We sell household appliances under our own brand and have them made under contract. Our range lacks a robot vacuum that can also mop, for homes with hard floors and some short carpet.

1. Volume: 100,000 a year.
2. It must pass under furniture: at most 90 mm high and 360 mm across. It must turn round on the spot in a gap 360 mm wide.
3. Without its mopping attachment it weighs at most 3 kg.
4. It holds 0.5 l of dust and 0.12 l of water. Both are emptied without tools.
5. Suction at the fan is 2,000 Pa.
6. One charge lasts 1.8 hours on a hard floor at the quiet level.
7. It drives at 0.2 m/s or more and crosses door sills of 15 mm.
8. It fetches dirt from at least 30 mm beyond its own edge at the front corners.
9. It notices furniture ahead, finds its dock and stops at stairs. If it touches something head-on, it responds to less than 5 N.
10. The drives stop when someone lifts it. One switch cuts them all.
11. While mopping, a filling lasts the whole charge. A parked robot leaves no puddle.
12. It must fit our existing dock: 19 V and 0.6 A through two sprung contacts. They stand 64 mm apart, 47 mm behind the robot's nose, and meet it 9 mm above the floor.
13. The owner can clear hair from the main intake without tools, and change the battery with a screwdriver.
14. It must meet IEC 60335-1 and IEC 60335-2-2.

---

**What the floor asks of it**

1. **Loads.** I plan for 2.67 kg, or 26 N, with about 10 N on each drive wheel and the rest on a front caster. If carpet drags at 0.15 of the weight, each wheel needs 26 × 0.15 / 2 × 0.03 = 0.06 N m. To lift a 60 mm wheel over a 15 mm edge takes 10 N × 26 mm = 0.26 N m. The sill sizes the drive.

**Turning in a narrow gap, under a low sofa**

2. **A round body, 320 mm across.** The wheels stand 3 mm from its middle, so it turns within 2 × 163 = 326 mm. A square front would sweep into corners better, but its corners would have to stay within 180 mm of the centre. That leaves a body only 255 mm wide.

3. **80 mm high, steered by gyro.** A laser turret about 20 mm tall would bring it to 100 mm. Lowering the body to make room would take 10 mm from a bin 54 mm deep, nearly a fifth of its dust. A gyro on the main board (its chips are not drawn), wheel encoders and infrared sensors do the job, with less exact maps.

**Fitting bin, fan, cells and mop into one disc**

4. **Air runs from front to rear.** The roller feeds a chimney into the bin, and filter and blower follow. The bin lifts out under a top lid. A rear drawer would have to pass through the blower. The dust room is about 112 × 73 × 54 mm; with the nose and the space beside the filter, less the finger wells, it comes to 0.5 l. The 340 cm² of pleated paper sits behind a mesh and washable foam.

5. **Three 18650 cells, two in line and one above.** Only 29.5 mm lie between roller guard and caster cup, while two cells side by side need 37 mm. Three in line would run into the side brushes. The pack stores 10.8 V × 2.6 Ah = 28 Wh.

**Keeping grip on a sill**

6. **Each wheel swings on a gear arm.** A fixed wheel would hang in the air once the belly rides up. The arm drops the wheel by 20 mm. Its spring pulls about 8.6 N at 35.5 mm from the pivot, which gives 8.6 × 35.5 / 46.5 = 6.6 N at the wheel. That is less than the 10 N of weight, so the arm returns to its upper stop on a flat floor. A dropped arm presses a switch that stops the drives.

7. **The motor is the pivot.** It turns about its own axis as the arm swings, so its leads hardly move. Four spur stages give 63.8:1, hence 5,500 / 63.8 = 86 rpm, or 0.27 m/s, at the motor's rated 12 V; the battery's 10.8 V leaves about 0.24 m/s. The 3 W motor gives 5.2 mN m; at about 70% efficiency that is 0.23 N m at the wheel. I rate it at 0.12 continuous, twice what carpet needs. Current is limited at 0.5 N m.

8. **Teeth grow towards the wheel.** At 0.5 N m the last mesh carries 0.5 / 0.0133 = 38 N. With module 0.7, 5.1 mm of face and a form factor of 0.3, the root sees 35 MPa. With the first stage's module 0.5 and 2.3 mm face, the smaller wheel would carry 53 N and see 150 MPa. Acetal and nylon gears alternate, which wears less than like on like.

9. **Ramps of 30°** on skid, caster fork and guard lift the belly, which clears the floor by 10 mm. The bumper strip stays above 16 mm. The mop's base has its own ramp of 20°. Its nose lies 1.4 mm under the belly, where a sill would catch, so six glides 2.2 mm deep lead the sill past it.

**Getting dirt to the mouth**

10. **A roller of blades and bristles behind a mouth of 141 × 29.7 mm.** The blades skim the floor, and the free bristles are pressed back by 1 mm. In line with the roller, beyond its gears, the 47 mm motor would run into the wheel well. It lies above the tray instead and drives by belt and gear, 6:1, at 1,200 rpm on 12 V. Its 8 W give 10.6 mN m, or 0.064 N m at the roller. Two stages at the wheel arms' losses leave 0.053 against an estimated 0.05: too close, so the drag must be measured before the motor is ordered.

11. **Two side brushes.** Each axis is 130.5 mm from the centre and each brush reaches 70 mm, so the tips pass the rim by 40 mm. The 30.8:1 gearboxes share motor pinion and first gear with the wheel arms. After the first stage acetal runs on acetal there, so wear is to be tested. A 1 W motor gives 2.1 × 30.8 × 0.7 = 45 mN m, against 30.

**Touching furniture, seeing stairs**

12. **A bumper on two sprung arms.** Each spring presses 2.4 N at 13 mm from its pivot, and the bumper meets the arm about 37 mm out. Together they resist with 1.7 N at first and 2.2 N after 3.5 mm. Flags on the arms enter light barriers. Five infrared sensors look forward and one back; three look down.

**Wetting a cloth without a pump**

13. **An airtight tank with felt wicks.** A pump would need contacts on a wet, removable part. Water 18 mm deep presses with 180 Pa, while the air valves open at 300 Pa, so at a steady temperature water leaves only while the cloth draws it. Warmed by 10 K, 60 ml of air pushes out 60 × 10 / 293 = 2 ml more, which the cloth must hold. At an estimated 1 ml a minute, 118 ml lasts 118 minutes.

**Making 100,000 a year**

- Nearly every piece is injection moulded. Tall edges where mould halves shut on each other lean 3°.
- Chassis and battery door: ABS V0, because they enclose the cells. Wheel covers and housings, guard, roller tray and ducts: ABS. Top shell and bumper: PC-ABS.
- Gear cases: nylon with 30% glass, which holds shaft distances under load; only the roller drive's cover is ABS.
- Tyres, roller blades, scraper and brush arms are moulded onto their carriers, so no glue holds them.
- Wheel axles and caster stem are cold headed, charging pads stamped, gaskets and felts die cut.
- Bought: motors, blower, battery, belt, bearings, bushes, pins, switches, filter paper, magnets, screws.

**Putting it together**

1. Build the gear arms, side gearboxes and roller head on the bench.
2. Fit pads, battery socket and caster to the chassis, then roller head, gearboxes and wheel covers.
3. Lay in the arms, screw down their housings, add the drop switches and hook in the springs.
4. Add cliff sensors, bumper arms, exhaust duct, blower, power switch, main board and obstacle sensors. Plug in every lead while the chassis is open; none goes to the top shell.
5. Insert the bin, lower the top with its bumper and drive ten screws from below.
6. Fit strip, battery, door, roller, guard and side brushes.

For service, the guard unlatches by hand and frees the roller. Two screws open the battery door, and one holds each side brush.

**Check against the brief**

1. Volume: moulding and stamping suit it, but it isn't shown; cavities and cycle times for 100,000 sets are to be worked out.
2. Size and turning: met, 320 × 80 mm and 326 mm, within 360 × 90 and 360.
3. Mass: met, 2.67 kg against 3.
4. Dust: met, nominally 0.5 l. Water: 60 ml under the deck and 2 × 29 ml in the lobes make about 118 ml, just short, so the lobes must grow. Both empty without tools.
5. Suction: the blower is rated at 2,000 Pa; to be tested on the battery and behind a loaded filter. With a 12 V winding it would turn about a tenth slower at 10.8 V, which leaves 2,000 × 0.9² = 1,620 Pa. Its winding therefore still reaches the rated speed on 9.3 V, where the electronics shut down, and its driver holds it to that speed on a fuller pack. That draws more current and shortens the run on carpet.
6. Running time: 28 Wh / 15 W = 1.87 h, a margin of 4%; to be tested, with 18650 cells of higher capacity if it falls short. Full suction on carpet, with the blower at 18 W / 10.8 V = 1.67 A, draws 35 W and lasts about 43 minutes, as the cells yield less at that current.
7. Speed: met, about 0.24 m/s at 10.8 V and 0.27 × 9.3 / 12 = 0.21 m/s at 9.3 V. Sill: torque suffices, but on a square edge the tyre needs a grip of 26 / 15 = 1.7, more than plain TPU gives. Unless its tread blocks hook over the edge, they must be deeper or the wheel larger; to be tested, as is backing over one, where the guard's rails rise at about 60°. At a slant the sill can meet a chassis step only about 14 mm up, or a side brush's hard hub 4.5 mm up; if caught there, the controller must back the robot off and try other headings, as the forward sensors look over a sill; that routine isn't in the model yet, so this stays open. With the mop on, a 15 mm sill is to be tested: the mop's base stands 3 mm up, and a square front edge would stop there. Its ramp rises at 20°, gentler than the guard's 30°, because a sill behind the wheels leaves them only their springs, which slacken to 2 × 6.1 = 12.2 N as the wheels drop 5 mm. With about 3 N for the full mop, and levers taken from the caster, the sill bears (26 × 84 + 3 × 200 − 12.2 × 109) / 141 = 10.3 N. At a friction of 0.3, or 17°, the ramp then takes a push of 10.3 × tan 37° = 7.8 N, for which the tyres need a grip of 7.8 / 12.2 = 0.64; at 30° they would need 0.91. Whether they can then pull the wet cloth over, whether its loose front edge stays flat, and whether the catches hold the mop on, is to be tested.
8. Edge reach: met, 40 mm against 30.
9. Seeing furniture and finding the dock: to be tested, once the buyer says what signal the dock sends. Touch: 2.2 N plus friction; to be tested. Stairs: dark floors return little light, so this margin needs testing first.
10. Lift stop: met once a wheel drops fully; if only the nose is lifted, the stair sensors must notice, which is to be tested. Main switch: met, it cuts the battery's feed to all drives.
11. Water flow and dripping: to be tested, to size the wicks.
12. Dock: met, pads at 64, 47 and 9 mm; a charger on the main board takes its 19 V.
13. Hair and battery: met, by two hand latches and two screws.
14. Standards: to be tested.

The roller head is fixed to the chassis and does not float, which keeps it simple but follows uneven carpet less well.

design.py (build123d, millimetres) builds the pieces and their assembly, and ends with product, the parts list, where each made piece names the folder of its shop programs. Its other words: bodies: what moves as one, the first standing still; joins: how the copies of a body hold; joints: a tree, each at 0 in the pose drawn; stops: copies that meet at the end of a range; couples: gears, screws, belts and cables; followers: pushed along until they touch; rolls: how it runs on the floor; springs: their two ends; cables: drawn only; order: each copy with the way it comes from, and how far; show: about six seconds of the product at work; along: threaded on before the wire is fixed; beside: lies by the product; yearly: how many are made in a year; spec: the ratings, loads, sizes and flows of such a product; drives: what moves each axis. Part 1 of 5:

FILE: design.py
"""Round robot vacuum with mop, 320 x 80 mm. It stands on its wheels and drives towards -y;"right" is +x, as its wheel covers are marked."""

from functools import cache
from math import acos, atan2, cos, degrees, dist, hypot, pi, radians, sin, sqrt, tan

from build123d import *


RIGHT, LEFT = 1, -1
SIDES, NAMES = (RIGHT, LEFT), {RIGHT: "right", LEFT: "left"}


def polar(length, angle, start=(0, 0)):
    return start[0] + length * cos(radians(angle)), start[1] + length * sin(radians(angle))


def bearing(start, end):
    return degrees(atan2(end[1] - start[1], end[0] - start[0]))


def both(*points):
    """Each point on the right side, then its twin on the left."""
    return [(side * x, y) for x, y in points for side in SIDES]


def ahead(radius, angle):
    """The point at that radius, so many degrees to the right of straight ahead."""
    return polar(radius, angle - 90)


# Moulding
DRAFT, FINE_DRAFT = 1, 0.6
SHUT_DRAFT = 3  # of edges along which the mould's halves shut on each other
WALL, COVER_WALL, CASE_WALL, RIB = 3, 1.8, 1.6, 1.8
COVE, FINE_COVE = 1, 0.8  # radius of inside corners, about half a wall
SEAM = 0.4  # gap round doors and covers
LEAD_IN = 0.3  # at the mouth of each press fit
BOSS, PILOT, CLEAR = 6.2, 2.3, 3.3  # for 2.9 tapping screws
SMALL_BOSS, SMALL_PILOT, SMALL_CLEAR = 4.8, 1.7, 2.5  # for 2.2 tapping screws

# Body
RADIUS, HEIGHT = 160, 80
BELLY = 10  # ground clearance
FLOOR = BELLY + WALL
FLAT_R, SWEEP_R = 124, 50  # the flat belly sweeps up to the rim
RIM_R, RIM_Z, SEAM_Z = 157, 25, 31
NOSE_R, LEDGE_R, LEDGE_Z = 150.5, 144, 19.5  # the front half is set back behind the bumper
SHOULDER_SLOPE = 0.75
LABEL, DIMPLE, BEVEL_ANGLES = (-25, 25, 9.5, 39.5), (-77.8, -76.2, -37.5, -29.5), (24, 29)
TOWER_BORE, TOWER_D = 7.4, 9.8
LOW_TOWER_Z, HIGH_TOWER_Z = 26, 58
LOW_TOWERS = [*both((47, -133)), (-68.5, 62), (74, 62)]
HIGH_TOWERS = [*both((149, 20), (51, 139)), (-76, -79), (75, -67)]

# Mop seat and mop module
MOP_X, MOP_Y, MOP_CORNER, MOP_SLOPE = 73, 47, 20, 33
MOP_RAIL = [(74, 79), (81, 79), (81, 142), (70, 142), (70, 113), (74, 111)]
MOP_RAIL_Z, HOOK_X, HOOK_Y, HOOK_Z, HOOK_FOOT_Z = 16, 114, 59.5, 12, 18.5
CHANNEL, RUNNER_Z, RUNNER_T = (77.5, 81, 79, 122), 18.3, 2  # over each rail, for the tank's runners
CLOTH_T, TANK_BASE_Z, TANK_DECK_Z, TANK_TOP_Z = 3, 5, 9.3, 24
TANK_FRONT, SHOULDER_X, LOBE_X, LOBE_Y, MOP_AWAY = 50, 82.5, 92, 63, 145
FILLERS, WICKS, TAPES, TAPE_SIZE = both((108, 77)), both((45, 75)), [*both((95, 75)), (0, 125)], (50, 25, 0.8)
WICK_D, PLUG_D, PLUG_TAB, RAIL_RAMP = 3.2, 16, 9, (6, 1.1)
MOP_RAMP, MOP_NOSE_Z, GLIDE_XS, GLIDE_Z = 20, 8.6, (30, 65, 98), 7.8  # glides under the belly lead a sill past the nose of the mop's ramp
MOP_NOSE_Y = TANK_FRONT - (MOP_NOSE_Z - CLOTH_T) / tan(radians(MOP_RAMP))

# Caster and charging pads
CASTER_Y, CUP_D, CUP_Z = -113, 43, 36
FORK_D, FORK_TOP, TRAIL, CASTER_D, CASTER_W = 36, 33.5, 7, 18, 17
STEM_D, STEM_FOOT, STEM_BOSS_Z, CLIP_T, AXLE_MOUTH = 4, 26.5, 44, 0.6, 2.4
PADS, PAD_W, PAD_L, PAD_T, PAD_TAB = both((32, CASTER_Y)), 16, 19, 0.4, 6
PLINTH_Z, APRON_X = 9.4, 44
SKID_PLAN = [(21, -122), (12.6, -143), (10.8, -147.8)]
SKID_KNEE, FORK_FOOT, SILL_RAMP = (-138, 10.2), 5, 30  # skid, fork and guard meet a sill of 15 at this angle

# Battery
DOOR_X, DOOR_REAR, DOOR_FRONT, DOOR_TOP = 69.5, -68, -91.5, 15.5
DOOR_SCREWS, DOOR_SEAT = both((55.5, -105)), 12.8
CELL_D, CELL_L, BAY_Y = 18.6, 66, -79.5  # sleeved IEC 18650 cells, two in line and one above
BAY_LOW, BAY_HIGH = DOOR_TOP + CELL_D + 0.4, DOOR_TOP + 2 * CELL_D + 0.2
BATTERY_PLUG, SOCKET_H = (-58, BAY_Y), 7.5

# Cliff sensors
CLIFF_R, CLIFF_ANGLES, CLIFF_L, CLIFF_W, CLIFF_Z = 143.5, (0, 57, -57), 21, 6, 16.3
CLIFF_EAR, CLIFF_EYE, CLIFF_TOP, SENSOR_T = 13.4, 5, 32.5, 1.2
CLIFF_SOCKET, CLIFF_PEG, PANE = (0, 0), (-11, 0), (7, 3.7, 1.2)

# Drive wheels
WHEEL_X, WHEEL_Y, WHEEL_D, WHEEL_W = 114, 3, 60, 16
TREAD_BLOCKS, TREAD_DEPTH, HUB_D = 18, 1.2, 51
WELL_IN, WELL_OUT, WELL_FRONT, WELL_REAR = 103.5, 141, -31, 34.5
WELL = [(WELL_IN, WELL_FRONT), (122.5, WELL_FRONT), (122.5, -27), (137.5, -27), (WELL_OUT, -22.5), (WELL_OUT, 17),
        (137.5, 21), (130.5, 21), (126, 25.5), (126, WELL_REAR), (WELL_IN, WELL_REAR)]
COVER_IN, COVER_FRONT, COVER_REAR, COVER_R = 89, -67, -14.5, 147.2
COVER_SCREWS = [(94, -61), (95, -19.5), (139, -41)]
COVER_SEATS, COVER_EAR, LUG_Z = (18, 18, 18.5), 7.6, LEDGE_Z + COVER_WALL
PIVOT_Y, PIVOT_Z, DROP = -43.5, 28, 25  # the arm swings 25 degrees, which lowers the wheel by 20
ARM_X, ARM_PLATE, ARM_SPLIT, ARM_W = 122.8, 1.5, 5.7, 12.1
SLEEVE_D, SLEEVE_L, SADDLES = 27.6, 23, ((101.5, WELL_IN), (119.5, 122.5))
HOOD_FRONT, HOOD_ROOF, HOOD_SCREWS = -61, 56.3, [(96, 26), (134, 30), (116, -71.5)]
HOOD_PEGS, HOOD_PEG_D = [(104.5, -63), (122, -63)], 2.4
SPRING_X, SPRING_PEG, ANCHOR_D, SWITCH_SCREW = 131.8, 3.4, 4, (138.6, -24.5)
# Wound without initial tension, and soft enough for the robot's weight to bring the arm back to its upper stop
WHEEL_SPRING = dict(wire=0.6, outer=6, active_coils=49, free_length=39.6)
AXLE_D, AXLE_HEX, AXLE_L, HEX_L, BUSH_D, BUSH_L = 6, 5, 24.5, 5.5, 9, 4
COLLAR_D, COLLAR_T, GEAR_HUB, GEAR_RECESS = 7.4, 1.2, 0.35, 1.4
PIN_D, PIN_L, PIN_FLOOR = 2, 12, 0.6  # ISO 2338, shut in between two blind holes
PIN_SLOT = (2.04, 2.4)  # width and length

# Spur gears, 20 degrees; each pinion has 12 teeth and is shifted out as far as its wheel is shifted in
PINION, SHIFT, BACKLASH = 12, 0.3, 0.1
WHEEL_STAGES = [(0.5, 32), (0.5, 32), (0.6, 34), (0.7, 38)]  # module and wheel's teeth: 63.8 to 1
BRUSH_STAGES = [(0.5, 32), (0.5, 32), (0.5, 52)]  # 30.8 to 1
ROLLER_STAGE = (0.8, 24)  # 2 to 1, after a belt of 3 to 1
FACE, GEAR_GAP, GEAR_BORE, END_PLAY = 2.3, 0.5, 2.15, 0.3
PLANES = [ARM_PLATE + GEAR_GAP + k * (FACE + GEAR_GAP) for k in range(3)]


def tight(d):
    """The hole into which that diameter is pressed."""
    return d - min(0.01 * d, 0.08)


def centres(stage):
    return stage[0] * (PINION + stage[1]) / 2


def elbow(start, first, end, second):
    """The point at these two distances from start and end, left of the line between them."""
    span = dist(start, end)
    return polar(first, bearing(start, end) + degrees(acos((first**2 + span**2 - second**2) / (2 * first * span))), start)


# Gear arm, measured from its pivot: rearward and up
AXLE = (WHEEL_Y - PIVOT_Y, WHEEL_D / 2 - PIVOT_Z)
FIRST_ANGLE, SECOND_ANGLE = 50, 15
FIRST = polar(centres(WHEEL_STAGES[0]), FIRST_ANGLE)
SECOND = polar(centres(WHEEL_STAGES[1]), SECOND_ANGLE, FIRST)
THIRD = elbow(SECOND, centres(WHEEL_STAGES[2]), AXLE, centres(WHEEL_STAGES[3]))
ARM_SHAFTS = [(0, 0), FIRST, SECOND, THIRD, AXLE]
ARM_SCREWS, HORN_SCREW, HORN, ARM_EAR = [(31.5, -9.5), (61, -8), (45.5, 21.5)], (-4, 16), (-3, 35.5), 3
MOTOR_HOLES = 8  # two M2 holes on a 16 circle

# Side brushes
BRUSH, BRUSH_R, BRUSH_HUB_D, BRUSH_ARMS, BRUSH_ANGLE = (94.5, -90), 70, 20, 3, 7
DISH, DISH_FLAT, DISH_R, DISH_Z, SPIGOT_D = (94.5, -88), 17, 30, 15, 29
BRUSH_FOOT, BRUSH_TOP, BRUSH_SEAT, BRUSH_ROOT, BRUSH_DIP = 4.5, 13.6, 7.3, 19, 9.3
CASE_ANGLE, CASE_FOOT, CASE_FLOOR, CASE_TOP, CASE_LID = 40, 21.7, 23.5, 32.6, 1.8
CASE_SCREWS, SPINDLE_D, SPINDLE_HEX = [(-19.5, 0), (46.5, 0)], 7, 5.5
BRUSH_SECOND = polar(centres(BRUSH_STAGES[2]), 20)
BRUSH_FIRST = elbow(BRUSH_SECOND, centres(BRUSH_STAGES[1]), (0, 0), centres(BRUSH_STAGES[2]) + 2)  # its pinion clears the spindle's teeth by 1
BRUSH_MOTOR = elbow(BRUSH_SECOND, centres(BRUSH_STAGES[1]) + 2, BRUSH_FIRST, centres(BRUSH_STAGES[0]))  # and the motor's pinion the lower gear's
BRUSH_MOTOR_TURN = 100
BRUSH_SHAFTS = [BRUSH_MOTOR, BRUSH_FIRST, BRUSH_SECOND, (0, 0)]
BRUSH_PLANES = [CASE_TOP - (k + 1) * (FACE + GEAR_GAP) for k in range(3)]

# Roller head
ROLLER_X, ROLLER_Y, ROLLER_Z, ROLLER_D, ROLLER_HALF, CORE_D = 2.5, -35.5, 19, 38, 67, 19
BRISTLE_D = 40  # when free; a hard floor presses the bristles back by 1
BLADES, BLADE_T, TWIST, ROLLER_TURN, TUFTS, TUFT_PITCH, TUFT_LAG = 4, 1.2, 84, -100, 13, 5, 23
MOUTH = (-68, 73, -52.2, -22.5)  # suction opening, 141 x 29.7
GUARD = [(-73, -62, 2), (77.5, -62, 2), (77.5, -51.5), (88.4, -51.5, 1.5), (88.4, -2, 2), (-73, -2, 2)]
FRAME_Z, LATCHES, LATCH_W, NOTCH_W, LATCH_Y, LATCH_LEDGE = 7, (-38, 44), 13, 16.5, -58.2, 17.7
LATCH_TOP, LATCH_T, LATCH_GAP, LATCH_LEAN, TONGUE_X = 29, 1.5, 2.3, 0.7, 45  # 5 N at each tab
LATCH_FRONT = LATCH_Y - 2 * LATCH_T - LATCH_GAP
LATCH_BEVEL = 1.2  # behind each thumb tab, so that it swings until its barb is clear of the ledge
LATCH_CHEEK = LATCH_FRONT + 1.2  # rear face of the chassis beside each latch
RAIL_W, SCRAPER_REAR = 2.6, -11
STUDS = [(ROLLER_X + 54.5 * k, -7.5) for k in (-1, 0, 1)]
TROUGH_R, TRAY_END, CHIMNEY, CHIMNEY_Z = BRISTLE_D / 2 + 0.5, 73.5, (-30, 30, -26.5, -15.8), 45.5
TRAY_SCREWS, TRAY_SEAT = [(-81, -50), (-68, 4), (68, 4)], 21
BELT_TEETH, BELT_CENTRES, BELT_W, BELT_T = (14, 42), 26.5, 4, 0.8  # GT2 belt of 56 teeth
IDLER = polar(centres(ROLLER_STAGE), 82)  # from the roller's axis: rearward and up
ROLLER_MOTOR, ROLLER_MOTOR_TURN = polar(BELT_CENTRES, 124, IDLER), 45
DRIVE_PLATE, DRIVE_DEPTH, BELT_PLANE, NOSE_SQUARE = 2, 11.5, 7, 6
DRIVE_SCREWS, TRAY_END_SCREWS = [(-15.6, 7), (15, 25.3), (-20.4, 46.6)], [(-20.5, 17), (22.3, 8)]

# Bumper
BUMPER_WALL, BUMPER_FOOT, BUMPER_LIP_R, TRAVEL, SWAY = 3, 19.2, 153.9, 3.5, 1.8
STRIP_R, STRIP_Z, STRIP_SEAT, STRIP_SCREW_R, STRIP_ANGLES = 150.6, 16.8, 18.1, 156.3, (15.5, 50.5, 84)
STRIP_CLEAR, STRIP_RECESS = 2.9, 4.9  # 0.7 of room round shank and head, for the scatter over the strip's length
STRIP_SCREWS = both(*[ahead(STRIP_SCREW_R, a) for a in STRIP_ANGLES])
WINDOW_ANGLE, WINDOW_Z, WINDOW_T, MULLIONS, BUMPER_BOSS_Z = 65, (50, 65), 2, (15, 50, 104), 27
GUIDES, TAB_Z, TAB_W, GUIDE_D = both((25, -133), (94, -98)), (66.5, 68.5), 14.6, 6
REST_R, REST_ANGLE, KEEPER_R, KEEPER_ANGLES, BUMPER_PLAY = 147.6, 80, 152.8, (11, 20, 38, 65, 80, 87), 0.3
LEVER, LEVER_Z, LEVER_POST, LEVER_TIP_ANGLE = (33, -139), (32, 36), 6, 27
LEVER_SPRING_Y, LEVER_SPRING_X, FLAG_L, LEVER_TAIL, LEVER_STOP_Y = -126, (21.5, 32.6), 4.3, 3.2, -115
BARRIER, BARRIER_PEG, BARRIER_SCREW, BARRIER_Z = (26.5, -108), (32, -98.5), (40, -99), 24
LEVER_SPRING = dict(wire=0.4, outer=4, active_coils=9, free_length=15)

# Top
SHELL_WALL, DECK_Z, PLATE_R, PLATE_GAP, SKIRT_Z = 3, 77, 146.8, 0.9, 70
LID_X, LID_FRONT, LID_SEAM = 97, -52, 96
DECK_UNDER = DECK_Z - SHELL_WALL
HINGE_X, HINGE_Y, HINGE_Z, HINGE_PIN, LID_OPEN = 81, 108, 74.9, 4, 102
HINGE_WEB, HINGE_FOOT, NECK_R, HINGE_TAIL = 4, 25, (12.5, 27.5), 33
PLATE_FRONT, MAGNETS, MAGNET_D, MAGNET_T = LID_SEAM + 1.2, both((20, -43)), 8, 2
PLATE_SCREWS, PLATE_BOSS_Z = both((30, 138), (96, 103), (118, -12), (38, -112)), 69
DECK_RIB_X, DECK_RIB_YS, FRONT_RIB_XS, FRONT_RIB_YS = 105, (8, 41, 70), (-55, -20, 20, 55), (-36, -84, -104, -124)
BUTTON, BUTTON_L, BUTTON_W, KEY_H = (0, -88), 26, 14, 5
BUTTON_FLANGE, BUTTON_SEAT = DECK_Z - 1.3, DECK_Z - 1.8
VENT_X, VENT_Z, VENT_PITCH, VENTS, REAR_WINDOW = (22, 64), 46, 4.5, 5, (-15, 15, 52, 64)
ROCKER_ANGLE, ROCKER_R, PANEL_W, PANEL_H = -116, 152.5, 31, 21
PANEL_LEAN = PANEL_H / 2 * tan(radians(SHUT_DRAFT))  # of each side, over half its height
EYE_R, EYE_Z, EYE_W, EYE_H, EYE_BACK, EYE_FRONT, EYE_X = 140, 63.6, 21, 8, 10, 11.4, 5.8
EYES = [(EYE_R, a) for a in (0, 33, -33, 57, -57)] + [(143, 180)]  # radius and angle of the obstacle boards
EYE_FOOT, EYE_TAB = EYE_Z - SENSOR_T - EYE_H, (-2.5, 2.5, 8.4, 10.1)
RECEIVER_SLOT = (EYE_X - 2.9, EYE_X + 2.9, 1.6, 5.6)  # in the hood's floor, for the receiver's Minicast case, 5 wide and up to 7.25 high

# Main board
BOARD_Z, BOARD_T, BOARD_SCREWS = 58, 1.6, both((46, -77.5), (13, -119))
BOARD_X, BOARD_FRONT, BOARD_REAR, BOARD_CORNER, BOARD_NOTCH = 62, -125, -50, 22, (16, -64)
EDGE_SOCKETS = {  # the mouth, and the way it faces
    "right wheel": (BOARD_X, -86, 0), "right brush": (BOARD_X, -97.5, 0), "right pad": (33, BOARD_FRONT, -90),
    "left wheel": (-BOARD_X, -86, 180), "left brush": (-BOARD_X, -97.5, 180), "left pad": (-33, BOARD_FRONT, -90),
    "battery": (-BOARD_X, -66.5, 180), "power switch": (-BOARD_X, -55.3, 180), "blower": (-39, BOARD_REAR, 90), "roller": (7, BOARD_REAR, 90)}
SENSOR_PAIRS = {"drop switch": (34, -68), "outer eye": (34, -76), "cliff": (34, -85), "inner eye": (40, -98), "barrier": (18, -110)}
TOP_SOCKETS = {"front eye": (0, -110), "front cliff": (-9, -110), "rear eye": (-28.5, -55),
               **{f"{NAMES[side]} {name}": (side * x, y) for name, (x, y) in SENSOR_PAIRS.items() for side in SIDES}}

# Air path
BIN_X, BIN_NOSE, BIN_FRONT, BIN_REAR, BIN_FOOT, BIN_NOSE_Z, BIN_TOP, BIN_WALL = 58, -31, -11, 88, 16.2, 48.2, 71, 2
BIN_LID_Z, GRIP_Y, LOOP_W, LOOP_T, LUG_W, LUG_FOOT = 72, 28, 15, 1.5, 7.4, 60
BIN_SEAT, BIN_GAP, BIN_GUIDE_X = (-50, 50, 8, 78), 0.7, 20
FILTER_W, FILTER_T, FILTER_WALL, FILTER_KEY, FILTER_LIP, OUTLET_W, OUTLET_Z = 76, 18, 2.2, (4, 2.5), (24, 10), 68, (27, 61)
PLEATS, PLEAT_T, FOAM_T, SCREEN_T, MESH_T = 32, 12.2, 4, 1.6, 0.2
FAN_Z, FAN_D, FAN_FRONT, FAN_REAR, FAN_INLET, DUCT_FRONT = 44, 58, 100, 120, 24, 91.3
FAN_FEET, FAN_FOOT_Z, DUCT_SCREWS, IMPELLER_D = both((48, 110)), 22, both((21, 0)), 50
EXHAUST_X, EXHAUST_Z, EXHAUST_SCREWS = 68, 28.4, both((30, 141))

# Inner walls of the chassis
INNER_WALL, INNER_TOP, BULKHEAD_Y, BAY_WALL_X, CABLE_Z = 2.4, 68.5, 41, 86, 54
WELL_NOTCH_Y, BAY_NOTCH_Y, EXHAUST_NOTCH_Y = 108, 51, 126.5
FRONT_WALL_SPANS = ((-14, 14), (29.5, 86), (-86, -29.5))


# ---------------------------------------------------------------- sketches and features

def poly(*corners):
    """A sketch through (x, y) or (x, y, corner radius)."""
    face = Face(Wire.make_polygon([c[:2] for c in corners]))
    for x, y, *radius in corners:
        if radius and radius[0]:
            face = face.fillet_2d(radius[0], [face.vertices().sort_by_distance((x, y, 0))[0]])
    return face if face.normal_at().Z > 0 else -face


def rect(x0, x1, y0, y1, r=0):
    return poly((x0, y0, r), (x1, y0, r), (x1, y1, r), (x0, y1, r))


def tile(width, length, r=0, at=(0, 0)):
    return rect(at[0] - width / 2, at[0] + width / 2, at[1] - length / 2, at[1] + length / 2, r)


def disc(d, at=(0, 0)):
    return Face(Wire.make_circle(d / 2, Plane(origin=(*at, 0))))


def discs(d, points):
    return [disc(d, p) for p in points]


def hexagon(flats):
    return poly(*[polar(flats / sqrt(3), 60 * k) for k in range(6)])


def wrap(*circles, inset=0):
    """A sketch whose outline runs anticlockwise round the circles (x, y, r), as a belt would; a negative r is a hollow."""
    rings = [(x, y, r - inset) for x, y, r in circles]
    normals = [bearing(a, b) - degrees(acos((a[2] - b[2]) / dist(a[:2], b[:2]))) for a, b in zip(rings, rings[1:] + rings[:1])]
    edges = []
    for k, (ring, after) in enumerate(zip(rings, rings[1:] + rings[:1])):
        start, end = normals[k - 1], normals[k]
        turn = (end - start) % 360 if ring[2] > 0 else -((start - end) % 360)
        edges.append(Edge.make_three_point_arc(*[polar(ring[2], start + turn * t, ring) for t in (0, 0.5, 1)]))
        edges.append(Edge.make_line(polar(ring[2], end, ring), polar(after[2], end, after)))
    return Face(Wire(edges))


def band(start, end, width):
    return wrap((*start, width / 2), (*end, width / 2))


def grown(sketch, by):
    face = Face(sketch.face().outer_wire().offset_2d(by, kind=Kind.INTERSECTION)) if by else sketch.face()
    return face if face.normal_at().Z > 0 else -face


def mirrored(sketch):
    """The sketch and its twin on the left."""
    return [sketch, sketch.mirror(Plane.YZ)]


def prisms(sketches, start, end, angle=DRAFT, plane=Plane.XY):
    """Sketches extruded from start to end, narrowing by the draft angle (widening, if it is negative)."""
    solids, way = [], 1 if end > start else -1
    for sketch in sketches if isinstance(sketches, list) else [sketches]:
        for face in sketch.faces():
            solid = Solid.extrude(Pos(0, 0, start) * face, (0, 0, end - start))
            if angle:
                walls = [f for f in solid.faces() if abs(f.normal_at().Z) < 0.5]
                solid = solid.draft(walls, Plane(origin=(0, 0, start), z_dir=(0, 0, way)), angle)
            solids.append(plane.location * solid)
    return solids


def prism(sketch, start, end, angle=DRAFT, plane=Plane.XY):
    return prisms(sketch, start, end, angle, plane)[0]


def pad(sketches, start, end, angle=DRAFT, plane=Plane.XY):
    add(prisms(sketches, start, end, angle, plane))


def pocket(sketches, start, end, angle=DRAFT, plane=Plane.XY):
    add(prisms(sketches, start, end, angle, plane), mode=Mode.SUBTRACT)


def rounded(solid, radius, end):
    """The solid with the edges of its lowest (0) or highest (-1) face rounded."""
    return solid.fillet(radius, solid.edges().group_by(Axis.Z)[end])


def inside_corners(part):
    """The sharp edges at which two faces meet in a hollow."""
    faces = {}
    for face in part.faces():
        for edge in face.edges():
            faces.setdefault(edge, []).append((face, edge))

    def hollow(one, other):
        (face, edge), middle = one, one[1].position_at(0.5)
        return face.normal_at(middle).cross(other[0].normal_at(middle)).dot(edge.tangent_at(0.5)) < -0.5

    return ShapeList(edge for edge, pair in faces.items() if len(pair) == 2 and hollow(*pair))


def domed(solid, radius):
    """The solid with its outer edges rounded, but for those that it stands on."""
    kept = solid.edges().group_by(Axis.Z)[0] + inside_corners(solid)
    return solid.fillet(radius, [edge for edge in solid.edges() if edge not in kept])


def holes(d, points, start, end, plane=Plane.XY):
    pocket(discs(d, points), start, end, 0, plane)


def pilots(d, points, mouth, bottom):
    """Tapered holes for tapping screws."""
    pocket(discs(d + 0.1, points), mouth, bottom, FINE_DRAFT)


def bosses(d, points, top, foot, pilot=0, bottom=None):
    """Posts of diameter d at their top, with a pilot hole down to bottom."""
    pad(discs(d, points), top, foot, -FINE_DRAFT)
    if pilot:
        pilots(pilot, points, top, foot if bottom is None else bottom)


def turned(*profile, at=(0, 0)):
    """The profile (radius, z) revolved about an upright axis."""
    return Pos(*at) * Solid.revolve(Plane.XZ.location * poly(*profile), 360, Axis.Z)


def press_holes(d, points, mouth, bottom):
    """Holes into which parts of that diameter are pressed, each with a lead-in."""
    r, depth = tight(d) / 2, LEAD_IN if bottom > mouth else -LEAD_IN
    add([turned((0, mouth), (r + LEAD_IN, mouth), (r, mouth + depth), (r, bottom), (0, bottom), at=p) for p in points], mode=Mode.SUBTRACT)


def sector(start, end):
    """All that lies between two angles from straight ahead."""
    return poly((0, 0), ahead(400, start), ahead(400, end))


SIDEWAYS = Plane.YZ  # sketches in (y, z), extruded along x
REARWARD = Plane(origin=(0, 0, 0), x_dir=(-1, 0, 0), z_dir=(0, 1, 0))  # sketches in (-x, z), extruded along y


def teeth(module, count, shift):
    """Involute spur gear with a tooth on the x axis."""
    pitch = module * count / 2
    base, root, tip = pitch * cos(radians(20)), pitch + module * (shift - 1.25), pitch + module * (shift + 1)
    roll = lambda r: tan(acos(min(base / r, 1))) - acos(min(base / r, 1))
    half = lambda r: degrees((module * (pi / 2 + 2 * shift * tan(radians(20))) - BACKLASH / 2) / (2 * pitch) + roll(pitch) - roll(r))
    levels = (root, (max(root, base) + tip) / 2, tip)
    edges = []
    for k in range(count):
        at, step = 360 * k / count, 360 / count
        rise, fall = [polar(r, at - half(r)) for r in levels], [polar(r, at + half(r)) for r in levels[::-1]]
        edges += [Edge.make_three_point_arc(*rise), Edge.make_line(rise[2], fall[0]), Edge.make_three_point_arc(*fall),
                  Edge.make_line(fall[2], polar(root, at + step - half(root)))]
    return Face(Wire(edges))


def pinion_teeth(stage):
    return teeth(stage[0], PINION, SHIFT)


def wheel_teeth(stage):
    return teeth(*stage, -SHIFT)


def meshed(shafts, stages, last=0):
    """The angle at which each gear of a train stands, from the motor's pinion to the last wheel."""
    angles = [last]
    for driver, follower, (_, count) in list(zip(shafts, shafts[1:], stages))[::-1]:
        line = bearing(driver, follower)
        angles.insert(0, line + (line + 180 + 180 / count - angles[0]) * count / PINION)
    return angles


def handed(part, side, plane=Plane.YZ):
    with BuildPart() as twin:
        add(part if side == RIGHT else part.mirror(plane))
    return twin.part


# ---------------------------------------------------------------- underside

def skin_z(x, y):
    """Height of the underside."""
    swept = BELLY + SWEEP_R - sqrt(SWEEP_R**2 - max(hypot(x, y) - FLAT_R, 0) ** 2)
    out = min(max(dist((abs(x), y), DISH) - DISH_FLAT, 0) / (DISH_R - DISH_FLAT), 1)
    return max(swept, DISH_Z - (DISH_Z - BELLY) * out**2, LEDGE_Z if y < 0 and hypot(x, y) > LEDGE_R else 0)


def front_field(inset=0):
    """All that lies ahead of the two slanted shoulders."""
    shift = inset * hypot(1, SHOULDER_SLOPE)
    line = lambda x: (x, (abs(x) - NOSE_R) * SHOULDER_SLOPE + shift)
    return poly(line(-175), (-175, -175), (175, -175), line(175), line(120), line(-120))


def plan(inset=0):
    """Outline of chassis and top shell."""
    return ((disc(2 * (RADIUS - inset)) - front_field(inset)) + disc(2 * (NOSE_R - inset))).face()


@cache
def hull(inset=0):
    """All that lies above the underside, or above a face parallel to it."""
    with BuildPart() as body:
        sweep, rim = SWEEP_R - inset, RIM_R - inset
        rim_foot = BELLY + SWEEP_R - sqrt(sweep**2 - (rim - FLAT_R) ** 2)
        with BuildSketch(Plane.XZ):
            with BuildLine():
                RadiusArc((FLAT_R, BELLY + inset), (rim, rim_foot), -sweep)
                Polyline((rim, rim_foot), (rim + 0.2, RIM_Z + inset), (170, RIM_Z + inset), (170, HEIGHT), (0, HEIGHT), (0, BELLY + inset), (FLAT_R, BELLY + inset))
            make_face()
        revolve(axis=Axis.Z)
        # ledge under which the bumper strip slides
        ledge = front_field(inset) - disc(2 * (LEDGE_R - inset)) - discs(SPIGOT_D + 5 - 2 * inset, both(BRUSH))
        pocket(ledge, LEDGE_Z + inset, 5, -SHUT_DRAFT)
        # dishes of the side brushes
        blend = ((DISH_R - DISH_FLAT) ** 2 + (DISH_Z - BELLY) ** 2) / (2 * (DISH_Z - BELLY))
        low, out = DISH_Z - blend - 1, DISH_FLAT + blend + inset
        add([turned((0, low), (out, low), (out, DISH_Z + inset, blend + inset), (0, DISH_Z + inset), at=p) for p in both(DISH)], mode=Mode.SUBTRACT)
        # seats of the mop tank, with their rails
        spread = inset / cos(radians(MOP_SLOPE)) + 2 * tan(radians(MOP_SLOPE))
        seat = prism(poly((MOP_X - spread, MOP_Y - spread, MOP_CORNER + spread), (200, MOP_Y - spread), (200, 200), (MOP_X - spread, 200)), BELLY - 2, RIM_Z + inset, MOP_SLOPE)
        seat = seat.fillet(5 + inset, [e for e in seat.edges().group_by(Axis.Z)[-1] if max(e.center().X, e.center().Y) < 160])
        add(mirrored(seat), mode=Mode.SUBTRACT)
        pocket(mirrored(grown(poly(*MOP_RAIL), inset)), MOP_RAIL_Z + inset, 5, -3)
        pocket(mirrored(grown(rect(*CHANNEL[:3], 160), inset)), RUNNER_Z + RUNNER_T + 0.5 + inset, 5, -DRAFT)
    return body.part


def cover_outline(gap=0):
    """Wheel cover, with the well still closed."""
    plate = poly((COVER_IN - gap, COVER_FRONT - gap, 6), (150, COVER_FRONT - gap), (150, -22.5 + gap), (WELL_OUT - 1, -22.5 + gap),
                 (WELL_OUT - 1, COVER_REAR + gap), (COVER_IN - gap, COVER_REAR + gap, 6))
    return ((plate & disc(2 * (COVER_R + 0.8 * gap))) + disc(COVER_EAR + 1.6 * gap, COVER_SCREWS[2])).face()


def cover_lean(gap=0):
    """Above the floor three sides of a wheel cover and of its opening lean further, for there the chassis' mould shuts on itself."""
    x, front, rear = COVER_IN - gap - 0.2, COVER_FRONT - gap - 0.2, COVER_REAR + gap + 0.2
    return prism(poly((x, front, 6.2), (RADIUS, front), (RADIUS, rear), (x, rear, 6.2)), 8, PIVOT_Z, SHUT_DRAFT)


def door_outline(gap=0, tongue=True):
    """A tongue at its front edge reaches the caster's cup."""
    half = [(DOOR_X, DOOR_REAR, 3), (DOOR_X, -90, 2.5), (64.5, -92.5, 3), (64.5, -111, 6), (45, -111, 6), (45, DOOR_FRONT, 3)]
    half += [(7.5, DOOR_FRONT, 0), (7.5, DOOR_FRONT - 3, 0)] * tongue
    return grown(poly(*half, *[(-x, y, r) for x, y, r in half[::-1]]), gap)


def cliff_place(angle):
    """A cliff sensor's frame; its ear points away from the nearest wheel."""
    return Pos(*ahead(CLIFF_R, angle)) * Rot(0, 0, angle + (180 if angle > 0 else 0))


def cliff_foot(gap=0):
    """Bevelled corners, and a key at each end."""
    x, y = CLIFF_L / 2 - 0.4, CLIFF_W / 2
    half = [(x - 1.2, -y), (x, 1.2 - y), (x, -0.9), (x + 0.9, -0.9), (x + 0.9, 0.9), (x, 0.9), (x, y - 1.2), (x - 1.2, y)]
    return grown(poly(*half, *[(-u, -v) for u, v in half]), gap)


def eye_frame(radius, angle):
    """An obstacle sensor's frame; it looks along y."""
    return Pos(*ahead(radius, angle)) * Rot(0, 0, angle + 180)


def eye_tabs(eyes):
    """Each sensor's hood is slipped over one of these."""
    return prisms([eye_frame(*eye) * rect(*EYE_TAB) for eye in eyes], EYE_FOOT, EYE_FOOT + EYE_H - 1.5, FINE_DRAFT)


def case_place(side):
    """A side brush gearbox's frame: on the brush's axis, x towards the motor."""
    return Pos(side * BRUSH[0], BRUSH[1]) * Rot(0, 0, -90 - side * (90 - CASE_ANGLE))


def spot(place, point):
    return tuple((place * Pos(*point)).position)[:2]


CLIFF_SCREWS = [spot(cliff_place(a), (CLIFF_EAR, 0)) for a in CLIFF_ANGLES]
GEARBOX_SCREWS = [spot(case_place(s), p) for s in SIDES for p in CASE_SCREWS]
ROCKER_PLACE = Location(Plane(origin=(*ahead(ROCKER_R, ROCKER_ANGLE), SEAM_Z + PANEL_H / 2), x_dir=(*polar(1, ROCKER_ANGLE), 0), z_dir=(*ahead(1, ROCKER_ANGLE), 0)))


def chassis_openings():
    """The openings that are formed from below."""
    top = LEDGE_Z + WALL + 0.5
    cover = prism(cover_outline(SEAM), 8, LUG_Z, FINE_DRAFT) & cover_lean(SEAM)
    well = prism(poly(*WELL), 8, PIVOT_Z, FINE_DRAFT) & prism(grown(poly(*WELL), 0.5), 8, PIVOT_Z, SHUT_DRAFT)
    return (mirrored(cover) + mirrored(well)
            + prisms([cliff_place(a) * cliff_foot(0.3) for a in CLIFF_ANGLES], 8, top, FINE_DRAFT)
            + prisms(discs(SPIGOT_D + 0.6, both(BRUSH)), 8, top, FINE_DRAFT)
            + prisms([rect(x - NOTCH_W / 2, x + NOTCH_W / 2, LATCH_FRONT - 0.6, -60) for x in LATCHES], 8, LATCH_LEDGE, FINE_DRAFT)
            + prisms(mirrored(rect(WHEEL_X, 131.5, HOOD_FRONT, PIVOT_Y)), 8, top, FINE_DRAFT))


def rail_windows():
    """The core comes down through these to form the rails' upper faces."""
    return prisms(mirrored(grown(rect(*CHANNEL), 0.1)), RUNNER_Z - 0.3, SEAM_Z, -SHUT_DRAFT)


def rail_ramps():
    """Lead the runners' noses up onto the rails."""
    (length, drop), end, top = RAIL_RAMP, CHANNEL[3], RUNNER_Z - 0.3
    return mirrored(prism(poly((end - length, top), (end, top - drop), (end, top)), CHANNEL[0], CHANNEL[1] + 0.1, 0, SIDEWAYS))


def roof_ramps():
    """Lead the runners' tails down out of the windows."""
    end, roof = CHANNEL[3], RUNNER_Z + RUNNER_T + 0.5
    return mirrored(prism(poly((end, roof), (end + 5, roof), (end, roof + 1.6)), CHANNEL[0], CHANNEL[1], 0, SIDEWAYS))


def inner_walls():
    """The right half of the bin's well, with a niche for the bin's latch, and bulkhead, floor ribs and wheel collar, all rounded into a patch of floor."""
    x, half, rear = BIN_X + BIN_GAP, INNER_WALL / 2, (BIN_REAR + BIN_GAP, BIN_REAR + BIN_GAP + INNER_WALL)
    niche = rect(x - 1, BIN_X + 2.4, GRIP_Y - LOOP_W / 2 - 1, GRIP_Y + LOOP_W / 2 + 1)
    behind_niche = rect(x, BIN_X + 2.4 + INNER_WALL, GRIP_Y - LOOP_W / 2 - 1 - INNER_WALL, BULKHEAD_Y - 0.5)
    well = rect(x, x + INNER_WALL, GUARD[-1][1] + 1.1 + COVE, FAN_REAR - 0.6) + rect(-5, x + 1, *rear) + behind_niche - niche
    bulkhead = rect(BAY_WALL_X, RIM_R - 9, BULKHEAD_Y - half, BULKHEAD_Y + half) + rect(BAY_WALL_X - half, BAY_WALL_X + half, 3, 82)
    ribs = [band((x + 1, y), (end, y), RIB) for y, end in ((13, 95), (BULKHEAD_Y, BAY_WALL_X), (74, BAY_WALL_X))]
    buttress = band((SPRING_X, BULKHEAD_Y - 4.5), (SPRING_X, BULKHEAD_Y + 7), RIB)
    collar = grown(poly(*WELL), 2.2) & poly((95, COVER_REAR - 1), (130, COVER_REAR - 1), (130, -21), (150, -21), (150, 45), (95, 45))
    with BuildPart() as walls:
        pad(rect(-10, RADIUS, -25, FAN_REAR + 5), 8, FLOOR, 0)
        pad([well, bulkhead], INNER_TOP, FLOOR, -FINE_DRAFT)
        pad(ribs, CABLE_Z - 10, FLOOR, -FINE_DRAFT)
        pad(buttress, CABLE_Z + 4, FLOOR, -FINE_DRAFT)
        pad(collar, 8, PIVOT_Z, FINE_DRAFT)
        fillet([edge for edge in inside_corners(walls.part) if edge.bounding_box().min.Z < FLOOR + COVE], COVE)
        pocket(tile(OUTLET_W + 16.8, 10, 0, (0, rear[0])), INNER_TOP, OUTLET_Z[0] - 8, FINE_DRAFT)
        split(bisect_by=Plane.YZ)
    return walls.part


def tub_room():
    """The inside of the chassis, rounded where its rim stands on the two ledges."""
    room = (hull(WALL) & prism(plan(WALL), SEAM_Z, 5)).solid()
    roots = [room.edges().filter_by_position(Axis.Z, z + WALL - 0.1, z + WALL + 0.1).sort_by(SortBy.LENGTH)[-1] for z in (LEDGE_Z, RIM_Z)]
    return room.fillet(WALL / 2, roots)


def battery_bay(bays):
    """The door's recess and the cells' two bays as they stand on the floor, still solid."""
    with BuildPart() as bay:
        pad(door_outline(SEAM + 2, False), LATCH_LEDGE, 8, -DRAFT)
        add([rounded(prism(grown(outline, 2), 8, top + 2, FINE_DRAFT), 2 + COVE, -1) for outline, top in bays])
        fillet(inside_corners(bay.part).filter_by_position(Axis.Z, LATCH_LEDGE - 0.1, LATCH_LEDGE + 0.1), COVE)
    return bay.part


def skid():
    """Ramp ahead of the caster; its cheeks pass on both sides of the cliff sensor."""
    (knee_y, knee_z), rear, front = SKID_KNEE, SKID_PLAN[0][1], -NOSE_R
    side = poly((rear + 2, BELLY - 0.5), (knee_y, knee_z, 8), (front, knee_z + (knee_y - front) * tan(radians(SILL_RAMP))), (front, LEDGE_Z + 1), (rear + 2, LEDGE_Z + 1))
    return prism(side, -30, 30, 0, SIDEWAYS) & prism(poly(*SKID_PLAN, *[(-x, y) for x, y in SKID_PLAN[::-1]]), BELLY - 1, LEDGE_Z + 1, -3)

def glides():
    """Low ribs under the belly, just ahead of the mop's ramp; they are ramped at both ends."""
    rear, drop = MOP_NOSE_Y - 0.5, BELLY - GLIDE_Z
    low = rear - drop / tan(radians(SILL_RAMP))
    front = low - 1 - drop / tan(radians(MOP_RAMP))
    side = prism(poly((front, BELLY), (low - 1, GLIDE_Z), (low, GLIDE_Z), (rear, BELLY), (rear, BELLY + 1), (front, BELLY + 1)), -110, 110, 0, SIDEWAYS)
    ribs = [tile(WALL, 20, 0, p) for p in both(*[(x, MOP_NOSE_Y - 6) for x in GLIDE_XS])]
    return [side & rib for rib in prisms(ribs, GLIDE_Z - 0.5, BELLY + 2, -DRAFT)]


def make_chassis():
    caster = (0, CASTER_Y)
    bays = [(tile(2 * CELL_L + 1.6, CELL_D + 1.2, 2, (0, BAY_Y)), BAY_LOW), (tile(CELL_L + 5, CELL_D + 1.2, 2, (0, BAY_Y)), BAY_HIGH)]
    standing = [(GEARBOX_SCREWS, CASE_TOP - CASE_LID), (both(*HOOD_SCREWS), PIVOT_Z), (TRAY_SCREWS, TRAY_SEAT), (FAN_FEET, FAN_FOOT_Z),
                (EXHAUST_SCREWS, EXHAUST_Z), (both(LEVER), LEVER_Z[0] - 0.1)]
    small_standing = [(CLIFF_SCREWS, SEAM_Z), (both(BARRIER_SCREW), BARRIER_Z)]
    with BuildPart() as chassis:
        pad(plan(), SEAM_Z, 5)
        add(tub_room(), mode=Mode.SUBTRACT)
        # lip that centres the top shell
        pad((disc(2 * RADIUS - 2.6) - disc(2 * (RADIUS - WALL))) & rect(-112, 112, 110, 170), SEAM_Z, SEAM_Z + 1.5, 0)
        add(mirrored(inner_walls()))
        ring = disc(2 * NOSE_R) - disc(2 * (NOSE_R - INNER_WALL))
        pad([ring & sector(*span) for span in FRONT_WALL_SPANS], SEAM_Z, EYE_FOOT, FINE_DRAFT)  # the wall behind the bumper
        pocket([tile(6, 7, 0, p) for p in both((BIN_X + 2, WELL_NOTCH_Y), (BAY_WALL_X, BAY_NOTCH_Y))], CABLE_Z - 2, INNER_TOP, -DRAFT)  # cable ways
        add(eye_tabs(EYES[:-1]))
        # anchors of the wheel springs; a rib of the top shell keeps each hook on
        anchors, notch_z = both((SPRING_X, BULKHEAD_Y)), PIVOT_Z + HORN[1] - WHEEL_SPRING["outer"] / 2 - 0.3
        pocket([tile(WHEEL_SPRING["outer"] + 1.4, 6, 0, p) for p in anchors], notch_z, INNER_TOP, -DRAFT)
        bosses(ANCHOR_D, both((SPRING_X, WHEEL_SPRING_ENDS[1] - ANCHOR_D / 2)), SKIRT_Z - 0.3, 8)
        # battery bay, caster cup and screw towers
        add(battery_bay(bays))
        pad([rect(x - NOTCH_W / 2 - 2, x + NOTCH_W / 2 + 2, -67, LATCH_CHEEK) for x in LATCHES], LATCH_LEDGE, 8, -SHUT_DRAFT)
        cup_r, cup_top = lambda z: CUP_D / 2 + 2.2 - (z - 8) * tan(radians(2)), CUP_Z + WALL
        add(turned((0, 8), (cup_r(8) + 2, 8), (cup_r(8) + 2, FLOOR), (cup_r(FLOOR), FLOOR, COVE), (cup_r(cup_top), cup_top, WALL), (0, cup_top), at=caster))
        bosses(TOWER_D, LOW_TOWERS, LOW_TOWER_Z, 8)
        bosses(TOWER_D, HIGH_TOWERS, HIGH_TOWER_Z, 8)
        # lugs of the wheel covers, and posts for all that is screwed down
        webs = [band(p, (p[0] + dx, p[1] + dy), 2) for p, (dx, dy) in zip(COVER_SCREWS[:1] + COVER_SCREWS, ((-10, 0), (0, -10), (0, 11), (4, -1.2)))]
        pad([f for web in webs for f in mirrored(web)], PIVOT_Z, 8, -FINE_DRAFT)
        pad(discs(BOSS, both(*COVER_SCREWS)), PIVOT_Z, LUG_Z - 1, -FINE_DRAFT)
        add([s for points, top in standing for s in prisms(discs(BOSS, points), top, 8, -FINE_DRAFT)])
        add([s for points, top in small_standing for s in prisms(discs(SMALL_BOSS, points), top, 8, -FINE_DRAFT)])
        bosses(LEVER_POST + 1.8, both(LEVER), LEVER_Z[0] - 0.1, 8)
        bosses(LEVER_POST, both(LEVER), LEVER_Z[1] + 0.3, LEVER_Z[0] - 1)
        bosses(4, both((LEVER_SPRING_X[1] + LEVER_TAIL + 2.2, LEVER_STOP_Y)), LEVER_Z[1], 8)  # the arms rest on these while the bumper is off
        bosses(3.6, both(BARRIER_PEG), BARRIER_Z, 8)
        bosses(1.9, both(BARRIER_PEG), BARRIER_Z + 1.6, BARRIER_Z - 1)
        bosses(BOSS, DOOR_SCREWS, 24, DOOR_TOP)
        bosses(BOSS, BOARD_SCREWS[:2], BOARD_Z, BAY_LOW + 1)
        bosses(BOSS, BOARD_SCREWS[2:], BOARD_Z, CUP_Z + 1)
        bosses(STEM_D + 4, [caster], STEM_BOSS_Z, CUP_Z + 1)
        pad(band((-6, BUTTON[1] + 6), (6, BUTTON[1] + 6), 2), BOARD_Z, BAY_HIGH + 1, -DRAFT)
        # seats of the bin, the bumper springs and the switch panel
        pad(rect(*BIN_SEAT, 6), FLOOR - 1, BIN_FOOT)
        pocket(grown(rect(*BIN_SEAT, 6), -RIB - 0.5), FLOOR, BIN_FOOT, -15)
        cheeks = tile(5.6, 7.4, 0, (LEVER_SPRING_X[0] + 1, LEVER_SPRING_Y)) - tile(8, 4.6, 0, (LEVER_SPRING_X[0] + 4, LEVER_SPRING_Y))
        pad(mirrored(cheeks.face()), LEVER_Z[1] + 1, 8, -FINE_DRAFT)
        pad([Rot(0, 0, ROCKER_ANGLE) * tile(RIB, 5, 0, (x, -ROCKER_R + CASE_WALL + 2.9)) for x in (-13, 13)], SEAM_Z + 12, RIM_Z, -FINE_DRAFT)
        add(hull(), mode=Mode.INTERSECT)
        # ribs under which the strip catches when the robot is lifted by its bumper
        pad([Rot(0, 0, side * a) * rect(-1.5, 1.5, -KEEPER_R, 1.5 - NOSE_R) for a in KEEPER_ANGLES for side in SIDES], SEAM_Z, LEDGE_Z, FINE_DRAFT)
        # apron and plinths of the charging pads, skid, bevels beside them, hooks for the mop tank
        apron = prism(rect(-APRON_X, APRON_X, -NOSE_R, CASTER_Y - PAD_L / 2) & disc(2 * LEDGE_R - 1), 8, LEDGE_Z, -DRAFT)
        add((Pos(0, 0, -0.3) * hull() & apron) - hull(WALL / 2))
        pad([tile(PAD_W + 8, PAD_L + 7, 5, p) for p in PADS], PLINTH_Z, BELLY + 1.8, -5)
        add(skid() - hull(WALL / 2))
        add(glides())
        bevel = turned((LEDGE_R - 6, BELLY + 1), (LEDGE_R + 0.5, BELLY + 1), (LEDGE_R + 0.5, STRIP_Z + 0.5))
        add([bevel & piece for piece in prisms(mirrored(sector(*BEVEL_ANGLES)), 8, LEDGE_Z, DRAFT)], mode=Mode.SUBTRACT)
        web, foot = rect(HOOK_X - 0.7, HOOK_X + 0.9, MOP_Y + 1, HOOK_Y), rect(HOOK_X - 5, HOOK_X, HOOK_Y - 1.6, HOOK_Y - 0.1)
        hooks = prisms(mirrored(web), HOOK_Z, RIM_Z + 1, -FINE_DRAFT) + prisms(mirrored(foot), HOOK_FOOT_Z, RIM_Z + 1, -FINE_DRAFT)
        add([hook - hull(WALL / 2) for hook in hooks])
        pad(mirrored(rect(CHANNEL[0] - 1, CHANNEL[1], CHANNEL[2] - 0.5, CHANNEL[3])), MOP_RAIL_Z, RUNNER_Z - 0.3, 0)  # the rails
        add(rail_windows(), mode=Mode.SUBTRACT)
        add(rail_ramps() + roof_ramps(), mode=Mode.SUBTRACT)
        # all that opens downward
        openings = chassis_openings()
        add(openings[:2] + openings[4:], mode=Mode.SUBTRACT)
        add(openings[2:4], mode=Mode.SUBTRACT)
        pocket(grown(poly(*GUARD), SEAM), 8, FLOOR, 0)
        pocket(door_outline(SEAM), 8, DOOR_TOP, FINE_DRAFT)
        pocket([rect(x - NOTCH_W / 2, x + NOTCH_W / 2, -69, -60) for x in LATCHES], 8, FLOOR + 0.3, FINE_DRAFT)
        cam = poly((LATCH_FRONT - 2.9, FLOOR), (LATCH_FRONT, FLOOR), (LATCH_FRONT, LATCH_LEDGE - 0.3))  # turns the latches aside as the guard swings shut
        add([prism(cam, x - LATCH_W / 2 - 1, x + LATCH_W / 2 + 1, 0, SIDEWAYS) for x in LATCHES], mode=Mode.SUBTRACT)
        pocket([case_place(side) * case_outline(-0.3) for side in SIDES], CASE_FOOT - 0.3, LEDGE_Z + WALL, -DRAFT)  # room for the gearboxes
        add([rounded(prism(bay, 8, top, FINE_DRAFT), COVE, -1) for bay, top in bays], mode=Mode.SUBTRACT)
        add(rounded(prism(disc(CUP_D + 0.2, caster), 8, CUP_Z, 2), COVE, -1), mode=Mode.SUBTRACT)
        bosses(STEM_D + 4, [caster], FORK_TOP + 0.2, CUP_Z + 1)
        pocket(rect(*LABEL, 2), 8, BELLY + 0.3, 0)
        pocket(rect(*DIMPLE, 0.7), BELLY, BELLY + 0.8, 0)
        for points, top in ((LOW_TOWERS, LOW_TOWER_Z), (HIGH_TOWERS, HIGH_TOWER_Z)):
            pocket(discs(TOWER_BORE, points), 8, top - WALL, FINE_DRAFT)
            holes(CLEAR, points, top - WALL, top)
        pocket([tile(PAD_TAB + 0.6, 1.3, 0, (x, y + way * (PAD_L / 2 + 0.6))) for x, y in PADS for way in SIDES], PLINTH_Z, FLOOR)
        holes(STEM_D + 0.2, [caster], FORK_TOP, STEM_BOSS_Z)
        pocket(tile(10.2, 6.2, 0, BATTERY_PLUG), BAY_LOW, BAY_LOW + 2, 0)
        pocket(tile(12.4, 8.4, 0, BATTERY_PLUG), BAY_LOW, BAY_LOW + 0.8, 0)
        pilots(PILOT, both(*COVER_SCREWS), LUG_Z, PIVOT_Z)
        pilots(PILOT, DOOR_SCREWS, DOOR_TOP, 24)
        posts = [(PILOT, p, top) for points, top in standing + [(BOARD_SCREWS, BOARD_Z)] for p in points] + [(SMALL_PILOT, p, top) for points, top in small_standing for p in points]
        mouth = lambda p, top: LEVER_Z[1] + 0.3 if p in both(LEVER) else top
        add([prism(disc(d + 0.1, p), mouth(p, top), max(skin_z(*p) + WALL / 2, top - 11), FINE_DRAFT) for d, p, top in posts], mode=Mode.SUBTRACT)
    return chassis.part


def make_battery_door():
    outline = (door_outline() - disc(CUP_D + 0.2, (0, CASTER_Y))).face()
    with BuildPart() as door:
        pad(outline, 8, DOOR_TOP, FINE_DRAFT)
        add(prism(door_outline(-CASE_WALL - 0.4, False), DOOR_TOP, 8) & hull(COVER_WALL), mode=Mode.SUBTRACT)
        bosses(9, DOOR_SCREWS, DOOR_TOP, 8)
        pad([tile(RIB, 21, 0, (x, BAY_Y)) for x in (-54, -18, 18, 54)], DOOR_TOP, 8, -DRAFT)  # carry the battery
        add(hull(), mode=Mode.INTERSECT)
        pocket(discs(6.6, DOOR_SCREWS), 8, DOOR_SEAT)
        holes(CLEAR, DOOR_SCREWS, DOOR_SEAT, DOOR_TOP)
        pocket([rect(x - NOTCH_W / 2, x + NOTCH_W / 2, -72, -66, 1) for x in LATCHES], 8, BELLY + 0.7, 0)  # finger room at the latches
    return door.part


def make_battery():
    """Three sleeved cells, with the protection board beside the upper one. Its plug enters the socket as the pack is pushed home; a loop of tape draws it out."""
    with BuildPart() as battery:
        pad(tile(CELL_D, CELL_D, 7, (0, CELL_D / 2)), -CELL_L, CELL_L, 0, SIDEWAYS)
        pad(tile(CELL_D, 2 * CELL_D - 4, 7, (0, CELL_D + 2)), -CELL_L / 2 - 1.5, CELL_L / 2 + 1.5, 0, SIDEWAYS)
        pad(tile(7, 3, 0, (BATTERY_PLUG[0], 0)), CELL_D, CELL_D + 5.5, 0)
        pad(rect(-50, -22, -3, 0.3, 1.4) - rect(-49.7, -22.3, -2.7, 0, 1.1), -6, 6, 0, Plane.XZ)
    return battery.part


def make_battery_socket():
    barb = poly((4.9, 2.05), (5.5, 2.05), (4.9, 4.5))
    with BuildPart() as socket:
        pad(tile(12, 8), 0, 0.8, 0)
        pad(tile(10, 6), 0, SOCKET_H, 0)
        pad(mirrored(barb), -1.5, 1.5, 0, Plane.XZ)
        pocket(tile(7.3, 3.3), 0, 6, 0)
    return socket.part


def make_charging_pad(folded=True):
    """Contact plate; its two tabs pass through the chassis and are folded over inside."""
    half, rise, fold = PAD_L / 2, FLOOR - PLINTH_Z + PAD_T, 3
    reach = half + 2 * PAD_T
    if folded:
        tab = poly((half - 1, 0), (reach, 0, 2 * PAD_T), (reach, rise + PAD_T, 2 * PAD_T), (half - fold, rise + PAD_T), (half - fold, rise),
                   (reach - PAD_T, rise, PAD_T), (reach - PAD_T, PAD_T, PAD_T), (half - 1, PAD_T))
    else:
        top = rise - PAD_T + 0.75 * pi * PAD_T + fold
        tab = poly((half - 1, 0), (reach, 0, 2 * PAD_T), (reach, top), (reach - PAD_T, top), (reach - PAD_T, PAD_T, PAD_T), (half - 1, PAD_T))
    with BuildPart() as plate:
        with BuildSketch():
            RectangleRounded(PAD_W, PAD_L, 2.5)
        extrude(amount=PAD_T)
        pad(mirrored(tab), -PAD_TAB / 2, PAD_TAB / 2, 0, SIDEWAYS)
    return plate.part


def make_cliff_holder():
    """Opaque, with a chamber each for emitter and receiver; their slits make the two beams cross at the floor."""
    width, length, thick = PANE
    with BuildPart() as holder:
        pad(cliff_foot(), SEAM_Z, CLIFF_Z, FINE_DRAFT)
        pad(cliff_outline(), SEAM_Z, CLIFF_TOP, 0)
        pad(disc(2, CLIFF_PEG), SEAM_Z, CLIFF_TOP + SENSOR_T, 0)  # clocks the board
        chambers = mirrored(tile(width, length, 0.8, (CLIFF_EYE, 0)))
        pocket(chambers, CLIFF_TOP, CLIFF_Z + thick + 1, FINE_DRAFT)
        pocket(mirrored(rect(2, CLIFF_EYE + 1.2, -1.3, 1.3, 0.4)), CLIFF_Z, CLIFF_TOP, 0)
        pocket(chambers, CLIFF_Z, CLIFF_Z + thick, 0)
        pocket(mirrored(tile(width + 1, 1.6, 0.4, (CLIFF_EYE, 0))), CLIFF_Z, CLIFF_Z + thick, 0)  # room for the pane's gate at either end
        holes(SMALL_CLEAR, [(CLIFF_EAR, 0)], SEAM_Z, CLIFF_TOP)
    return holder.part


def make_cliff_window():
    """Dark infrared pane. Each chamber has its own, so that no light crosses the holder's wall."""
    with BuildPart() as window:
        pad(tile(PANE[0] - 0.1, PANE[1] - 0.1, 0.75), 0, PANE[2], 0)
    return window.part


def cliff_outline():
    return wrap((CLIFF_EAR, 0, 2.9), (8.5, 2.5, 1.5), (-9.5, 2.5, 1.5), (-9.5, -2.5, 1.5), (8.5, -2.5, 1.5))


# ---------------------------------------------------------------- caster

def make_caster_fork():
    """Its dome is a ramp that leads a sill down to the roller."""
    radius, axle_z, heel = FORK_D / 2, CASTER_D / 2, 5.5
    slot = (rect(-CASTER_W / 2 - 0.7, CASTER_W / 2 + 0.7, -radius, radius + 2) & disc(60, (0, TRAIL - CASTER_D / 2 + 27.6))).face()
    shoulder = FORK_FOOT + (radius - 0.4 - heel) * tan(radians(SILL_RAMP))
    dome = lambda i: turned((0, FORK_FOOT + i), (heel - i / 4, FORK_FOOT + i, 10 - i), (radius - 0.4 - i, shoulder + 0.6 * i, 7 - i), (radius - i, FORK_TOP - 1.5), (0, FORK_TOP - 1.5))
    with BuildPart() as fork:
        add(dome(0))
        add(dome(2) - domed(prism(grown(slot, 2), 4, CASTER_D + 4), COVE + 2), mode=Mode.SUBTRACT)
        fillet(inside_corners(fork.part), COVE)
        add(prism(disc(27.4, (0, TRAIL - 1)) & disc(FORK_D - 2.6), 6.5, 16, -DRAFT) - dome(1))  # flat cheeks for the axle
        add(domed(prism(slot, 4, CASTER_D + 2), COVE), mode=Mode.SUBTRACT)
        bosses(STEM_D + 4, [(0, 0)], FORK_TOP, CASTER_D + 3)
        fillet(fork.edges(Select.NEW).filter_by(GeomType.CIRCLE).group_by(Axis.Z)[0], COVE)
        press_holes(STEM_D, [(0, 0)], FORK_TOP, STEM_FOOT)
        pocket(disc(STEM_D), CASTER_D + 2, STEM_FOOT - 1.8)
        # the axle snaps in past a narrow mouth
        pocket(disc(2.55, (TRAIL, axle_z)) + rect(TRAIL - AXLE_MOUTH / 2, TRAIL + AXLE_MOUTH / 2, 4, axle_z), -12.2, 12.2, 0, SIDEWAYS)
    return fork.part


def make_caster_roller():
    half, radius = CASTER_W / 2, CASTER_D / 2
    with BuildPart() as roller:
        with BuildSketch(Plane.XZ):
            with BuildLine():
                ThreePointArc((radius - 2, -half), (radius, 0), (radius - 2, half))
                Polyline((radius - 2, half), (1.45, half), (1.35, 0), (1.45, -half), (radius - 2, -half))
            make_face()
        revolve(axis=Axis.Z)
        for way in SIDES:
            pocket(disc(11.4) - disc(5.8), way * half, way * 1)
    return roller.part


def make_caster_stem():
    """Knurled into the fork; the groove takes a DIN 6799 clip."""
    r, groove = STEM_D / 2, STEM_BOSS_Z + 0.1 - STEM_FOOT
    with BuildPart() as stem:
        add(turned((0, 0), (r - 0.3, 0), (r, 0.5), (r, groove), (1.6, groove), (1.6, groove + CLIP_T + 0.05), (r, groove + CLIP_T + 0.05),
                   (r, groove + 2), (r - 0.3, groove + 2.5), (0, groove + 2.5)))
    return stem.part


# ---------------------------------------------------------------- bumper

def bumper_field():
    """All that lies ahead of the bumper's slanted ends."""
    return poly(*[(side * x, y) for side in SIDES for x, y in [(140, -12), (170, 4), (170, -170)][::side]])


def bumper_r(z):
    return RADIUS - (z - BUMPER_FOOT) * tan(radians(FINE_DRAFT))


def lip_edge(z):
    """Radius and height of a point on the cone that bounds the bumper's lip, hangers and gussets."""
    return BUMPER_LIP_R - (HEIGHT - z) * tan(radians(SHUT_DRAFT)), z


def window_band(inset, outer, inner):
    """The part of the bumper's wall, between two depths, that its window takes."""
    low, high = WINDOW_Z[0] + inset, WINDOW_Z[1] - inset
    lean, angle = 0.05 * (inner - outer), WINDOW_ANGLE - degrees(inset / RADIUS)
    ring = turned((bumper_r(low) - outer, low), (bumper_r(high) - outer, high), (bumper_r(high) - inner, high - lean), (bumper_r(low) - inner, low + lean))
    return (ring & prism(sector(-angle, angle), 40, 70, 0)).solid()


def mullions(width, places=MULLIONS):
    return [twin for x in places for twin in mirrored(tile(width, 70, 0, (x, -135)))]


def rest_ribs():
    """Where the bumper rides on the chassis' front wall: at four of its window's ribs, and near both ends."""
    return mullions(3, MULLIONS[::2]) + mirrored(Rot(0, 0, REST_ANGLE) * tile(3, 30, 0, (0, -NOSE_R)))


def gusset_edge():
    """Their inner edge, from the foot up to the tabs."""
    foot = EYE_FOOT + BUMPER_PLAY
    return [(REST_R, foot), (REST_R + 0.2, foot + 3), lip_edge(TAB_Z[0])]


def boss_roof(at):
    return Plane(origin=(*at, BUMPER_BOSS_Z), x_dir=(1, 0, 0), z_dir=(0, 0.05, 1))
